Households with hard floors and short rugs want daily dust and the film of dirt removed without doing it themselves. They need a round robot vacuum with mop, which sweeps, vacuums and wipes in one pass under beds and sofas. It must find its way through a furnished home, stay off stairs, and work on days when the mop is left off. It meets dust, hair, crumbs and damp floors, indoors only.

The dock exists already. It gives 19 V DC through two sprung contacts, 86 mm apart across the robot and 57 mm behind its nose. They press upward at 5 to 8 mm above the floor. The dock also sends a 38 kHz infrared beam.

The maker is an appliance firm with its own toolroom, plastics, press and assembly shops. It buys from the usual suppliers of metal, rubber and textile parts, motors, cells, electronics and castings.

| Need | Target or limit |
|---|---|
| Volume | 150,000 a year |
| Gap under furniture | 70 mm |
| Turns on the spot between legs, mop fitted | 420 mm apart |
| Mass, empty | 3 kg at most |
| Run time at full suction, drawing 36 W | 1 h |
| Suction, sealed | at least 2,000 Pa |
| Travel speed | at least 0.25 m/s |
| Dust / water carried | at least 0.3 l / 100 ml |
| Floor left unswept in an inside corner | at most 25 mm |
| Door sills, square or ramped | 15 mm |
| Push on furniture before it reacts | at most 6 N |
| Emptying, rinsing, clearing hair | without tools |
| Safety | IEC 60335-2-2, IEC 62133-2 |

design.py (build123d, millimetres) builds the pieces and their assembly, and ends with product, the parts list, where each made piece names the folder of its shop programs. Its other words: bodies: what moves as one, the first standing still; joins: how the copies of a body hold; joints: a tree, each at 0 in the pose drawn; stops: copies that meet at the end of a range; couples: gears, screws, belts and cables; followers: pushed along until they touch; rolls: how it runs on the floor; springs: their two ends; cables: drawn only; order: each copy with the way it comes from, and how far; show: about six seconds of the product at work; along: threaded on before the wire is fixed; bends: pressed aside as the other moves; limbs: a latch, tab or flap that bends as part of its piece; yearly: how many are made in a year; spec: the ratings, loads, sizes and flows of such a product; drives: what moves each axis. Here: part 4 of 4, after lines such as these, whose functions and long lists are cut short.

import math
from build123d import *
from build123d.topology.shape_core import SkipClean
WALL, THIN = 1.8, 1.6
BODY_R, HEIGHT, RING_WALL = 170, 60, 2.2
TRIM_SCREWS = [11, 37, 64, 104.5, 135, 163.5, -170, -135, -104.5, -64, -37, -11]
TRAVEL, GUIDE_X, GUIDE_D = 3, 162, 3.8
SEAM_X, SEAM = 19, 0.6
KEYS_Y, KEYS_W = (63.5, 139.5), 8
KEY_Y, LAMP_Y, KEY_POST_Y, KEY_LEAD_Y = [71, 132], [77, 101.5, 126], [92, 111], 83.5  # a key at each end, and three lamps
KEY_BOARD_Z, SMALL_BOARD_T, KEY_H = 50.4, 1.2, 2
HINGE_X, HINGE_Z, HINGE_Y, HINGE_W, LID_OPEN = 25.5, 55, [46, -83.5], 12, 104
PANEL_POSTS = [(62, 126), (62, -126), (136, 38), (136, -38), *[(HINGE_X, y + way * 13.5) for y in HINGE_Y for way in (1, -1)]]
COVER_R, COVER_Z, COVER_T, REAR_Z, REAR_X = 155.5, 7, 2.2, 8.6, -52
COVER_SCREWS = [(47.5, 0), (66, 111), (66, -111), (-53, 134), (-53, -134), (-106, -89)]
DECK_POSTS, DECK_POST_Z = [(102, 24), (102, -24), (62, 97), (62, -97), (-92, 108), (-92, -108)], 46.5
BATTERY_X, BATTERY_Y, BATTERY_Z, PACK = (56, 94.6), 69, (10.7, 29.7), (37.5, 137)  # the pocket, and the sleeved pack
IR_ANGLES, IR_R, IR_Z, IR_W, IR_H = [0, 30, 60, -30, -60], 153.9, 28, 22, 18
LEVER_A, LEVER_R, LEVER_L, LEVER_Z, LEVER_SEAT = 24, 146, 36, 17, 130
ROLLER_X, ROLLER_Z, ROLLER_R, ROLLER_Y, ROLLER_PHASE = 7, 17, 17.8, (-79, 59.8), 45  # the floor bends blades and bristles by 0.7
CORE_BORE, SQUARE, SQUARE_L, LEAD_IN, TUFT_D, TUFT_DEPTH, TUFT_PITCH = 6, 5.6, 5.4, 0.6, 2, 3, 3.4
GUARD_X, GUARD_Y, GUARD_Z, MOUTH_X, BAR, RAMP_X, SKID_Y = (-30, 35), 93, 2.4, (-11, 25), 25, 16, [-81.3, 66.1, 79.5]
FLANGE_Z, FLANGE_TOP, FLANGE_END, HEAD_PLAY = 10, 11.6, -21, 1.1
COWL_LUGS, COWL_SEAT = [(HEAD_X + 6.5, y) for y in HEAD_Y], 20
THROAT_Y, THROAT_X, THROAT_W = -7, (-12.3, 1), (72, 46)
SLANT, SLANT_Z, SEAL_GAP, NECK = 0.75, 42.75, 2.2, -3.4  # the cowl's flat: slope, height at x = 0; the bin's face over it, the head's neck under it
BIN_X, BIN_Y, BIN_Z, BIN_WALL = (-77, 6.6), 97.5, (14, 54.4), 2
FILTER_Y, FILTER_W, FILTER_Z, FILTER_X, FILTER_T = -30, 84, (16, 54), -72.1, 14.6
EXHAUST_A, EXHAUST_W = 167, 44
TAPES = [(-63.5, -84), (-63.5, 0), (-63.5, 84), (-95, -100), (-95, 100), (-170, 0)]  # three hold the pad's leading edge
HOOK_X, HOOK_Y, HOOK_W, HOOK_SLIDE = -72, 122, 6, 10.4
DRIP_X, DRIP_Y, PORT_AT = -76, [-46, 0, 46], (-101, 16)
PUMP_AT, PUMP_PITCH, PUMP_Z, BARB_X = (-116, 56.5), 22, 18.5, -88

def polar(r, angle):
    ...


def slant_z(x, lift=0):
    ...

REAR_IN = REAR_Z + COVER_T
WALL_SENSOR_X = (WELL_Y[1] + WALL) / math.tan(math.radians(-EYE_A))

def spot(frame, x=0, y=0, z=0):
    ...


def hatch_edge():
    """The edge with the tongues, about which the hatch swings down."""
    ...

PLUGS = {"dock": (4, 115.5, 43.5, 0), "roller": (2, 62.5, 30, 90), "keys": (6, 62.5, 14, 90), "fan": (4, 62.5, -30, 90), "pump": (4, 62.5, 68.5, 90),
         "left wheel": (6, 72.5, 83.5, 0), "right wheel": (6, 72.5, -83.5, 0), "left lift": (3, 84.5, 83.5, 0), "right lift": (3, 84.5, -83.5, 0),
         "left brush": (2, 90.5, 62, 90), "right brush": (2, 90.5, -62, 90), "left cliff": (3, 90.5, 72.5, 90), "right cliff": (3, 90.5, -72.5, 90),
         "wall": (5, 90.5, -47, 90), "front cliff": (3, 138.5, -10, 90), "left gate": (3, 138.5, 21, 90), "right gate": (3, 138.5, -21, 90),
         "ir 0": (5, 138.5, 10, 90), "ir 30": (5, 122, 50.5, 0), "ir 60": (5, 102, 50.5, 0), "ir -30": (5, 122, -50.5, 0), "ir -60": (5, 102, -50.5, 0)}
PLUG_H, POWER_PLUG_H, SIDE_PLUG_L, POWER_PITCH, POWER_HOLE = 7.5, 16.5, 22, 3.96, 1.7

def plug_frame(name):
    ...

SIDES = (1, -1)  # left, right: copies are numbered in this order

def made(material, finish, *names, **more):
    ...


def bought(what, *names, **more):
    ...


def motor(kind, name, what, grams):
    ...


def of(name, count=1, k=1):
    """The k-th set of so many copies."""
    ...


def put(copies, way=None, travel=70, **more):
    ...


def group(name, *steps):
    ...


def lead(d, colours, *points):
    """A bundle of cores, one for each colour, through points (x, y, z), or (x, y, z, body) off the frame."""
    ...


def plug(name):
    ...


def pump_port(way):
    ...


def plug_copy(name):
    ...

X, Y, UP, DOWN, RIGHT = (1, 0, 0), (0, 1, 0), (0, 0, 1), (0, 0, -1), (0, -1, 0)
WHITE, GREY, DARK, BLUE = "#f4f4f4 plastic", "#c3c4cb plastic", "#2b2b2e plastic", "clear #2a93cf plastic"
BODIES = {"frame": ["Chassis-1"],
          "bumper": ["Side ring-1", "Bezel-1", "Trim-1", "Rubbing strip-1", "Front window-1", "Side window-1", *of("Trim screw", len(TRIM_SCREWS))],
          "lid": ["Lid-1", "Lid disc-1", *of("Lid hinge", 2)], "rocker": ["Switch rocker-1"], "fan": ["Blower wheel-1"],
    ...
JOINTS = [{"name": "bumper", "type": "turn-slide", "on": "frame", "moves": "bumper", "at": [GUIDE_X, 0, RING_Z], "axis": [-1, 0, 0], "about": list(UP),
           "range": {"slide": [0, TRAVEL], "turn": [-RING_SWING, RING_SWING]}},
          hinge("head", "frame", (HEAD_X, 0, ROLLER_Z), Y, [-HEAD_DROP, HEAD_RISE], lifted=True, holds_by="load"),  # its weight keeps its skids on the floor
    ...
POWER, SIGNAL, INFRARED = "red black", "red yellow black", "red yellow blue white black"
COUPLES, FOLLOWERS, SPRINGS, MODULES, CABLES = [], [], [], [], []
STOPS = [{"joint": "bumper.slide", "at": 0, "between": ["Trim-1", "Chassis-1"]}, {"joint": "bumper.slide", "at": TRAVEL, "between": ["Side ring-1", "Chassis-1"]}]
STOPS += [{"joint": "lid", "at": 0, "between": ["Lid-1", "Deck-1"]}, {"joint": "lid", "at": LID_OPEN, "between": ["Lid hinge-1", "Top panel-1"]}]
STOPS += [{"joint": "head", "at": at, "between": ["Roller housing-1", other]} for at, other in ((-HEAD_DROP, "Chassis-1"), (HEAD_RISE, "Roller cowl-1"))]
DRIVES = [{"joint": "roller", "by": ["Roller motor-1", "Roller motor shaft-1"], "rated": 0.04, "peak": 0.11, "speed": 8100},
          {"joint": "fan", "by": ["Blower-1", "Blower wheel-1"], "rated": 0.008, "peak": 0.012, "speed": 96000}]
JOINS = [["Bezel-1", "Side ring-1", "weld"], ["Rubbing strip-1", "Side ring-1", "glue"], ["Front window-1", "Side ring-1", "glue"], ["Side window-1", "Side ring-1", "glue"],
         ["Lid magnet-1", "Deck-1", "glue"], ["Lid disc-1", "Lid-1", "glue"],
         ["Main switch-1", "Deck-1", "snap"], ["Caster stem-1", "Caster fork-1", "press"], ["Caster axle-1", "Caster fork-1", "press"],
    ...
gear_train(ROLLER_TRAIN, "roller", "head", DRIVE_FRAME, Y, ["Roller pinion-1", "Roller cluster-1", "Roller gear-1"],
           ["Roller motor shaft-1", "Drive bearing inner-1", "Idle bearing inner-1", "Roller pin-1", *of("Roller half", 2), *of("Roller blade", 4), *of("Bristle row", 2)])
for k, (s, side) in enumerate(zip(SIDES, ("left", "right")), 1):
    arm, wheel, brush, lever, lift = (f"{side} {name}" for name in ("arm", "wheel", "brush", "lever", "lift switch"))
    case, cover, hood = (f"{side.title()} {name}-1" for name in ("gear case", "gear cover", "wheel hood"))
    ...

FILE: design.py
# Rails: VBAT 14.4 V from the pack, by 10 A plugs, 0.75 mm2 leads, a 7 A fuse and the 10 A main switch. With the blower at full speed it takes 2.5 A (36 W, 77 minutes on a charge),
# at low speed 1.7 A (nearly two hours); every limit below at once makes 5.95 A. 5 V 1 A from a step-down converter that either the pack or the dock feeds (0.25 A of VBAT);
# 3.3 V 0.6 A from a regulator, and a switched branch of it for the sensors. 19 V from the dock goes through the charging plates to a charger chip with its own reference
# (16.8 V within 0.75 %, 0.6 A), which starts by itself on a flat or cut-off pack; the processor only stops it, when the pack is full, hot or cold.
# Wheel motors (limited to 0.85 A): an H-bridge each; their 6-core leads carry the Hall encoders too. Roller (cut off at 2 A), brushes (each cut off at 0.3 A; the right one's leads
# are crossed) and pump (0.2 A of 5 V): low-side switches with free-wheel diodes; roller and brushes each have a shunt that the processor reads. It holds the 12 V motors to 12 V by PWM.
# Blower (1.4 A): VBAT, PWM and speed. Infrared boards: a pulsed sender, its echo read against a dark sample, and a 38 kHz receiver for the dock's beam.
# Cliff, gate, lift and key leads: inputs of the processor; wall sensor: I2C. No brakes and no stop button: the main switch cuts all drives.
CABLES += [*lead(1.8, "red white black", (77, -PACK[1] / 2, 18), (77, -71.5, 17.5), (75, -76.3, 16.5), (70.5, -77.7, 16), (66, -77, 17.8), (64.2, -76.6, 20.8), spot(plug_frame("battery"), z=POWER_PLUG_H)),
           *lead(1.8, "red brown", spot(plug_frame("switch"), 0, -SIDE_PLUG_L, 4.5), (44, -60, 46), (39, -76, 47), (32, -94, 47), (20, -103.5, 44), (8, -104.7, 43), (-36, -104.7, 42), (-45, -104.9, 39.5), (-51.5, -106.3, 37), (-57, -108.2, 34.8)),
           *lead(1.1, "red black yellow blue", plug("fan"), (58, -33, 51), (46, -46, 43), (38, -76, 40), (30, -92, 39), (20, -101.5, 39), (8, -104.4, 38.5), (-10, -104.7, 37), (-38, -104.7, 35), (-60, -104.7, 32), (-79, -104.7, 32),
                (-85, -101, 35), (-92, -84, 44), (-101, -48, 52), (-106, -33, 52.2)),
           *lead(1, POWER, plug("pump"), (59, 74, 52), (48, 86, 52.5), (32, 98, 48), (20, 104, 43), (8, 104.7, 42), (-40, 104.7, 42), (-79, 104.7, 40), (-85, 101, 38),
                (-98, 98, 33), (-113, 94, 28), (PUMP_AT[0], PUMP_AT[1] + 27, PUMP_Z + 7.5)),
           *lead(1.3, POWER, plug("roller"), (58, 26, 51.5), (50, 17, 49), (39, 17, 44), (34.7, 25.2, 41.8, "head")),
           *lead(0.7, "red white blue white green black", plug("keys"), (58, 17, 52), (48, 30, 52), (40, 66, 52.6), (34, 80, 53), (26, KEY_LEAD_Y, 53)),
           *lead(0.8, "red black yellow green", plug("wall"), (88, -51.5, 52), (83, -66, 52.8), (80, -92, 53), (75, -122, 47), (63.5, -135, 44), (61, -143, 42), (59, -149.5, 41), (50, -151.5, 38), (WALL_SENSOR_X + 6, -150.7, 35.5)),
           *lead(0.8, SIGNAL, plug("front cliff"), (141.5, -9, 51), (146, -7, 46), (148, -5, 32), (149, -4, 20)),
           *lead(0.8, INFRARED, plug("ir 0"), (141, 8, 52), (147, 3, 48), (IR_R - 0.6, 0, IR_Z + IR_H - 2)),
           *lead(1.3, "red", plug("dock"), (115, 45.3, 51.3), (112.7, 50.5, 53), (109.5, 55.5, 53), (107, 59.5, 50.5), (105, 60.5, 44), (104, 57, 33), (106, 48, 22), (107.3, 43, 9.6)),
           *lead(1.3, "black", plug("dock"), (114, 44.8, 51.3), (111, 49.8, 53), (107.5, 54.5, 53), (103.5, 58.5, 50), (100.5, 60, 43), (97, 55, 36), (91, 38, 35), (90, 0, 35), (91, -34, 35), (100, -41, 30), (106, -43, 18), (107.3, -43, 9.6)),
           *lead(4, "clear", (*PORT_AT, 18.6), (-101.4, 16.1, 21.7), (-104.3, 17, 27), (-112, 20, 30.6), (-117.5, 24.5, 30.4), (-119.5, 32, 29.6), pump_port(-1)),  # hoses, which come up with the bottom cover and are pushed on through the hatch
           *lead(4, "clear", pump_port(1), (-112.5, 34, 29.5), (-109, 25.5, 30), (-100, 22, 31), (-91.5, 25.5, 31.5), (-88, 34, 31.8), (-88, 42.5, 28.3), (-88, 45.6, 23), (BARB_X, DRIP_Y[-1], REAR_IN + 9))]

product = {
    "name": "Robot vacuum with mop tank",
    "yearly": 150000,
    "pieces": {
        **made("ABS", WHITE, "Side ring", "Bezel", "Trim", "Top panel", "Lid", "Lid hinge", "Roller half"),
        **made("ABS", GREY, "Chassis", "Bottom cover", "Hatch", "Deck", "Left gear case", "Right gear case", "Left gear cover", "Right gear cover", "Left wheel hood",
               "Right wheel hood", "Roller housing", "Roller cowl", "Roller guard", "Roller gear case", "Roller gear cover", "Wheel hub", "Sieve"),
        **made("ABS", GREY, "Manifold", set=True),
        **made("ABS", DARK, "Fan duct", "Caster fork", "Roller cap"),
        **made("ABS", "#c4c6ca paint", "Control strip"),
        **made("ABS", BLUE, "Tank shell"), **made("ABS", BLUE, "Tank floor", set=True),  # the clear grade, MABS
        **made("ABS", "clear", "Bin", "Bin lid"),  # MABS too
        **made("PC", "#0b0b0d plastic", "Front window", "Side window"),
        **made("acetal (POM)", "#ece9df plastic", "Wheel cluster", "Wheel gear", "Brush cluster", "Brush spindle", "Roller cluster", "Roller gear", "Bumper lever"),
        **made("PA6", DARK, "Caster roller", "Brush gear case", "Brush gear cover"),
        **made("TPE", "#333335 rubber", "Tyre"),
        **made("TPU", "#ececec plastic", "Side brush"),
        **made("rubber EPDM", "#b4b6c2 rubber", "Rubbing strip"),
        **made("TPE", "#b4b6c2 rubber", "Throat seal"),
        **made("rubber EPDM", "black rubber", "Guard lip", "Fan mount"),
        **made("silicone", "#eeeeee rubber", "Fill plug", "Water coupling"),
        **made("silicone", "#4a44a8 rubber", "Roller blade"),
        **made("foam", "#55565a rubber", "Battery pad", "Filter seal", "Filter gasket", "Fan seal", "Foam filter", "Exhaust foam"),
        **made("felt", "grey felt", "Felt washer"),
        **made("fabric", "#8fb4d6 fabric", "Mop pad"),  # microfibre with a loop backing and a sewn edge
        **made("PET", "clear", "Bin flap", flexible=True),
        **made("brass C360", "brass", "Motor pinion", "Roller pinion"),
        **made("brass C260", "nickel", "Charging plate", set=True),
        **made("cold-heading steel C10C", "zinc steel", "Wheel axle", "Caster stem", "Caster axle", "Roller pin"),
        **made("spring steel", "steel", "Wheel spring", "Lever spring"),
        **made("FR4", "green", "Main board", "Key board", "Infrared board"),
        **bought("TAPPING 2.9x9.5", "Cover screw", "Deck screw", "Hood screw", "Gearbox screw", "Housing screw", "Duct screw", "Fan screw", "Board screw",
                 "Rear housing screw"),
        **bought("TAPPING 2.2x6.5", "Trim screw", "Panel screw", "Key screw", "Arm screw", "Drive screw", "Pump screw", "Lever screw"),
        **bought("ISO7045 M2x4", "Motor screw"), **bought("ISO7045 M2.5x5", "Roller motor screw"),  # both with a patch of thread lock
        **bought("ISO7089 M2.5", "Lever washer"), **bought("ISO2338 2x12", "Gear pin"), **bought("ISO2338 3x14", "Cluster pin"), **bought("MAGNET 10x3", "Lid magnet", "Tank magnet"),
        **bought("self-adhesive steel disc 12 x 0.5 for magnets, painted", "Lid disc", material="steel", finish="white paint", grams=0.45),
        **bought("BEARING 688", "Drive bearing outer", "Drive bearing inner"), **bought("BEARING 683", "Idle bearing outer", "Idle bearing inner"),
        **bought("sintered bronze bush 4 x 8 x 3", "Axle bush", material="sintered bronze", finish="bronze", grams=1),
        **motor("wheel", "Wheel motor", "brushed DC motor 370, 12 V 3 W, 6000 rpm, 2.6 mN m, with knurled shaft and Hall encoder", 52),
        **motor("brush", "Brush motor", "brushed DC motor 310, 12 V 1 W, 6000 rpm, 1.1 mN m, with knurled shaft and suppression capacitor", 30),
        **motor("roller", "Roller motor", "brushed DC motor 385, 12 V 7 W, 9500 rpm, 8 mN m, with suppression capacitor", 74),
        **bought("brushless motor with centrifugal blower, 14.4 V 20 W, 16000 rpm at full flow, 2300 Pa at 26000 rpm sealed, PWM and speed output", "Blower", material="PBT", finish="black plastic", grams=80),
        **bought("brushless motor with centrifugal blower, 14.4 V 20 W, 16000 rpm at full flow, 2300 Pa at 26000 rpm sealed, PWM and speed output", "Blower wheel", material="PBT", finish="grey plastic", grams=18),
        **bought("lithium-ion battery pack 4S1P 18650, 14.4 V 3200 mAh, with protection board and thermistor", "Battery", material="steel", finish="#2f6fd0 plastic", grams=200),
        **bought("micro diaphragm water pump 5 V 1 W", "Pump", material="POM", finish="white plastic", grams=16),
        **bought("infrared cliff sensor module 3.3 V, snap-in", "Cliff sensor", material="PC", finish="#6d7078 plastic", grams=3),
        **bought("time-of-flight distance sensor module 3.3 V, I2C", "Wall sensor", material="PC", finish="black plastic", grams=1.5),
        **bought("slotted optical sensor 3.3 V, snap-in", "Light gate", material="PC", finish="black plastic", grams=0.6),
        **bought("lever microswitch 12.8 x 5.8, 1 A, with leads", "Lift switch", material="pbt", finish="black plastic", grams=0.5),
        **bought("lever microswitch 12.8 x 5.8, 1 A, with leads", "Lift switch lever", material="stainless steel 301", finish="stainless steel", grams=0.1),
        **bought("rectangular rocker switch 21 x 15, cut-out 19 x 13, 1-pole, 10 A at 24 V DC", "Main switch", "Switch rocker", material="pa66", finish=GREY, grams=2),
        **{f"Plug {n}": {"bought": f"JST PH connector, {n} poles, 2 A, socket with plug", "material": "PA66", "finish": "#efe9d8 plastic", "grams": 0.15 * n} for n in (2, 3, 4, 5, 6)},
        **bought("JST VH connector, 3 poles, 10 A, upright socket with plug", "Battery plug", material="PA66", finish="#efe9d8 plastic", grams=2),
        **bought("JST VH connector, 2 poles, 10 A, side-entry socket with plug", "Switch plug", material="PA66", finish="#efe9d8 plastic", grams=1.5),
        **bought("press-fit light pipe 2 x 6.4", "Light pipe", material="PC", finish="clear", grams=0.03),
        **bought("pleated EPA filter cartridge 84 x 38 x 10", "Pleated filter", material="paper", finish="white plastic", grams=9),
        **bought("nylon bristle tuft, 0.15 mm filaments", "Bristle tuft", material="PA6", finish="#e2e2e2 plastic", grams=0.4, flexible=True),
        **bought("nylon bristle tufts with wire staples, 0.15 mm filaments, a row of 38", "Bristle row", material="PA6", finish="black plastic", grams=2.5, flexible=True),
        **bought("silicone slit valve 5 mm", "Tank valve", material="silicone", finish="white rubber", grams=0.1),
        **bought("membrane vent plug 3 mm", "Air vent", material="stainless steel 304", finish="stainless steel", grams=0.2),
        **bought("self-adhesive hook tape 12 x 80", "Hook tape", material="PA6", finish="white plastic", grams=0.35),
    },
    "bodies": BODIES,
    "joins": JOINS,
    "joints": JOINTS,
    "stops": STOPS,
    "couples": COUPLES,
    "followers": FOLLOWERS,
    "springs": SPRINGS,
    "bends": [["Throat seal-1", "Roller housing-1"]],
    "limbs": [{"name": f"{name} key", "of": "Control strip-1", "box": [[0, min(root, end), KEY_BOARD_Z], [2 * SEAM_X, max(root, end), HEIGHT + 1]],
               "at": [SEAM_X, root, HEIGHT - THIN / 2], "axis": [way, 0, 0], "range": [0, 1.6], "with": [f"Light pipe-{k}"]}
              for name, root, end, way, k in (("inner", KEY_POST_Y[0] - 3, KEYS_Y[0] - 1, 1, 1), ("outer", KEY_POST_Y[1] + 3, KEYS_Y[1] + 1, -1, 3))],
    "drives": DRIVES,
    "rolls": {"along": list(X), "wheels": [["left wheel", "Tyre-1"], ["right wheel", "Tyre-2"], ["caster roller", "Caster roller-1"]], "driven_by": "left wheel"},  # both wheels drive and steer
    "cables": CABLES,
    "order": [
        put("Chassis-1"),
        put([*of("Cliff sensor", 3), *of("Light gate", 2), *of("Infrared board", len(IR_ANGLES)), "Exhaust foam-1"], UP),
        put(of("Charging plate", 2), DOWN), put("Pump-1", UP), put(of("Pump screw", 2), UP),
        *[step for k, s in enumerate(SIDES, 1)
          for step in (group(f"lever {k}", put(f"Bumper lever-{k}"), put(f"Lever spring-{k}", (*polar(-1, s * LEVER_A), 0))), put(f"@lever {k}", UP))],
        put(of("Lever washer", 2), UP), put(of("Lever screw", 2), UP),
        group("caster", put("Caster fork-1"), put("Caster roller-1", DOWN), put("Caster axle-1", Y)),
        put("@caster", DOWN), put("Caster stem-1", UP),
        group("roller cap", put("Roller cap-1"), put(["Idle bearing outer-1", "Idle bearing inner-1"], Y)),
        group("roller", put("Roller half-1"), put("Roller half-2", (polar(1, ROLLER_PHASE)[1], 0, -polar(1, ROLLER_PHASE)[0])), put("Roller pin-1", RIGHT),
              *[put(copies, (polar(1, ROLLER_PHASE + turn)[0], 0, polar(1, ROLLER_PHASE + turn)[1]))
                for copies, turn in ((of("Roller blade", 2), 90), (of("Roller blade", 2, 2), 270), ("Bristle row-1", 0), ("Bristle row-2", 180))], put("@roller cap", RIGHT)),
        group("roller drive", put("Roller gear case-1"), put(["Drive bearing outer-1", "Drive bearing inner-1"], RIGHT), put(["Roller gear-1", "Cluster pin-1"], Y),
              put(["Roller motor-1", "Roller motor shaft-1"], RIGHT), put(of("Roller motor screw", 2), Y), put("Roller pinion-1", Y), put("Roller cluster-1", Y),
              put("Roller gear cover-1", Y), put(of("Drive screw", 3), Y)),
        group("head", put("Roller housing-1"), put("@roller drive", Y), put(["Drive screw-4", "Drive screw-5"], Y)),
        group("cowl", put("Roller cowl-1"), put("Throat seal-1", (-SLANT, 0, 1))),
        put("@head", UP), put("@cowl", UP), put(of("Housing screw", len(COWL_LUGS)), UP), put("Rear housing screw-1", DOWN),
        *MODULES,
        put("Wall sensor-1", RIGHT),
        put("Fan duct-1", UP), put([*of("Duct screw", 3), "Fan seal-1", *of("Fan mount", 2)], UP), put(["Blower-1", "Blower wheel-1"], UP), put(of("Fan screw", 2), UP),
        group("main board", put("Main board-1"), put([*map(plug_copy, PLUGS), "Switch plug-1"], UP), put("Battery plug-1", DOWN)),
        put("@main board", UP), put(of("Board screw", 4), UP),
        group("ring", put("Side ring-1"), put("Front window-1", (-1, 0, 0)), put("Side window-1", Y), put("Rubbing strip-1", X), put("Bezel-1", UP)),
        put("@ring", UP), put("Trim-1", DOWN), put(of("Trim screw", len(TRIM_SCREWS)), DOWN),
        group("lid", put("Lid-1"), put([*of("Lid hinge", 2), "Lid disc-1"], DOWN)),
        group("deck", put("Deck-1"), put("Lid magnet-1", DOWN), put(["Main switch-1", "Switch rocker-1"], UP), put("@lid", UP), put("Top panel-1", UP), put(of("Panel screw", len(PANEL_POSTS)), DOWN),
              put("Control strip-1", UP), put(of("Light pipe", len(LAMP_Y)), UP), put("Key board-1", DOWN), put(of("Key screw", 2), DOWN)),
        group("filters", put("Pleated filter-1"), put("Filter gasket-1", (-1, 0, 0)), put("Foam filter-1", X), put("Sieve-1", X)),
        group("bin", put("Bin-1"), put("Bin flap-1", UP), put("@filters", UP), put("Filter seal-1", (-1, 0, 0)), put("Bin lid-1", UP)),
        put("@bin", UP), put("@deck", UP), put(of("Deck screw", len(DECK_POSTS)), DOWN),
        put("Battery-1", DOWN),
        group("cover", put("Bottom cover-1"), put(["Manifold-1", "Water coupling-1", "Tank magnet-2", "Battery pad-1"], UP)),
        put("@cover", DOWN),
        put("Hatch-1", turn={"at": list(spot(hatch_edge(), z=REAR_Z)), "axis": list(Vector(spot(hatch_edge(), 1)) - hatch_edge().position), "angle": 10},
            path=[list(Vector(spot(hatch_edge(), 0, -3.6, -0.7)) - hatch_edge().position), [0, 0, -50]]),
        put(of("Cover screw", len(COVER_SCREWS) + 1), DOWN),
        put("@roller", turn={"at": [ROLLER_X, ROLLER_Y[1] - (THIN + LEAD_IN) / 2, ROLLER_Z], "axis": list(X), "angle": 9.5}, path=[[0, -SQUARE_L - 0.3, 0], [0, 0, -50]]),  # as the owner takes it out
        group("guard", put("Roller guard-1"), put("Guard lip-1", DOWN)),

        put("@guard", turn={"at": [GUARD_X[1] + 0.5, 0, FLANGE_TOP], "axis": list(RIGHT), "angle": 13}, path=[[-2.6, 0, -0.6], [0, 0, -50]]),
        *[step for k in (1, 2) for step in (group(f"brush {k}", put(of("Bristle tuft", 3, k)), put(f"Side brush-{k}", in_place="poured")), put(f"@brush {k}", DOWN))],  # moulded over its tufts
        group("tank", put("Tank shell-1"), put("Tank magnet-1", DOWN), put("Tank floor-1", DOWN), put(["Fill plug-1", "Air vent-1", "Tank valve-1"], UP), put(of("Hook tape", len(TAPES)), DOWN), put("Mop pad-1", DOWN)),
        put("@tank", path=[[-HOOK_SLIDE, 0, 0], [0, 0, -40]]),
    ],
    "show": [{"move": {"left wheel": 360, "right wheel": 360, "left brush": -720, "right brush": 720, "roller": 1080, "fan": -3600}, "seconds": 2.5, "steady": True},
             {"move": {"bumper.slide": TRAVEL}, "seconds": 0.3},
             {"move": {"bumper.slide": 0, "left wheel": 200, "right wheel": 200, "left brush": -960, "right brush": 960, "roller": 1440, "fan": -4800}, "seconds": 0.9},
             {"move": {"lid": LID_OPEN}, "seconds": 0.9}, {"move": {"bin": 50}, "seconds": 0.7}, {"move": {"bin": 0}, "seconds": 0.5}, {"move": {"lid": 0}, "seconds": 0.7}],
    "spec": {"size": [None, None, HEIGHT], "grams": 2500, "volts": 14.4, "watts": 36, "run_hours": 1,
             "flows": [{"of": "air", "in": [MOUTH_X[0] + 1, THROAT_Y, GUARD_Z + 3], "out": [-6, THROAT_Y, slant_z(-6, SEAL_GAP)]},  # from the floor to the bin's flap
                       {"of": "air", "in": [BIN_X[0], FILTER_Y, 35], "out": [*polar(143, EXHAUST_A), 35]},  # from the filters through the blower to the exhaust foam
                       {"of": "water", "in": [BARB_X, DRIP_Y[-1], REAR_IN + 8], "out": [DRIP_X, DRIP_Y[0], REAR_Z + 1]}]},  # from the pump's hose to the pad
}
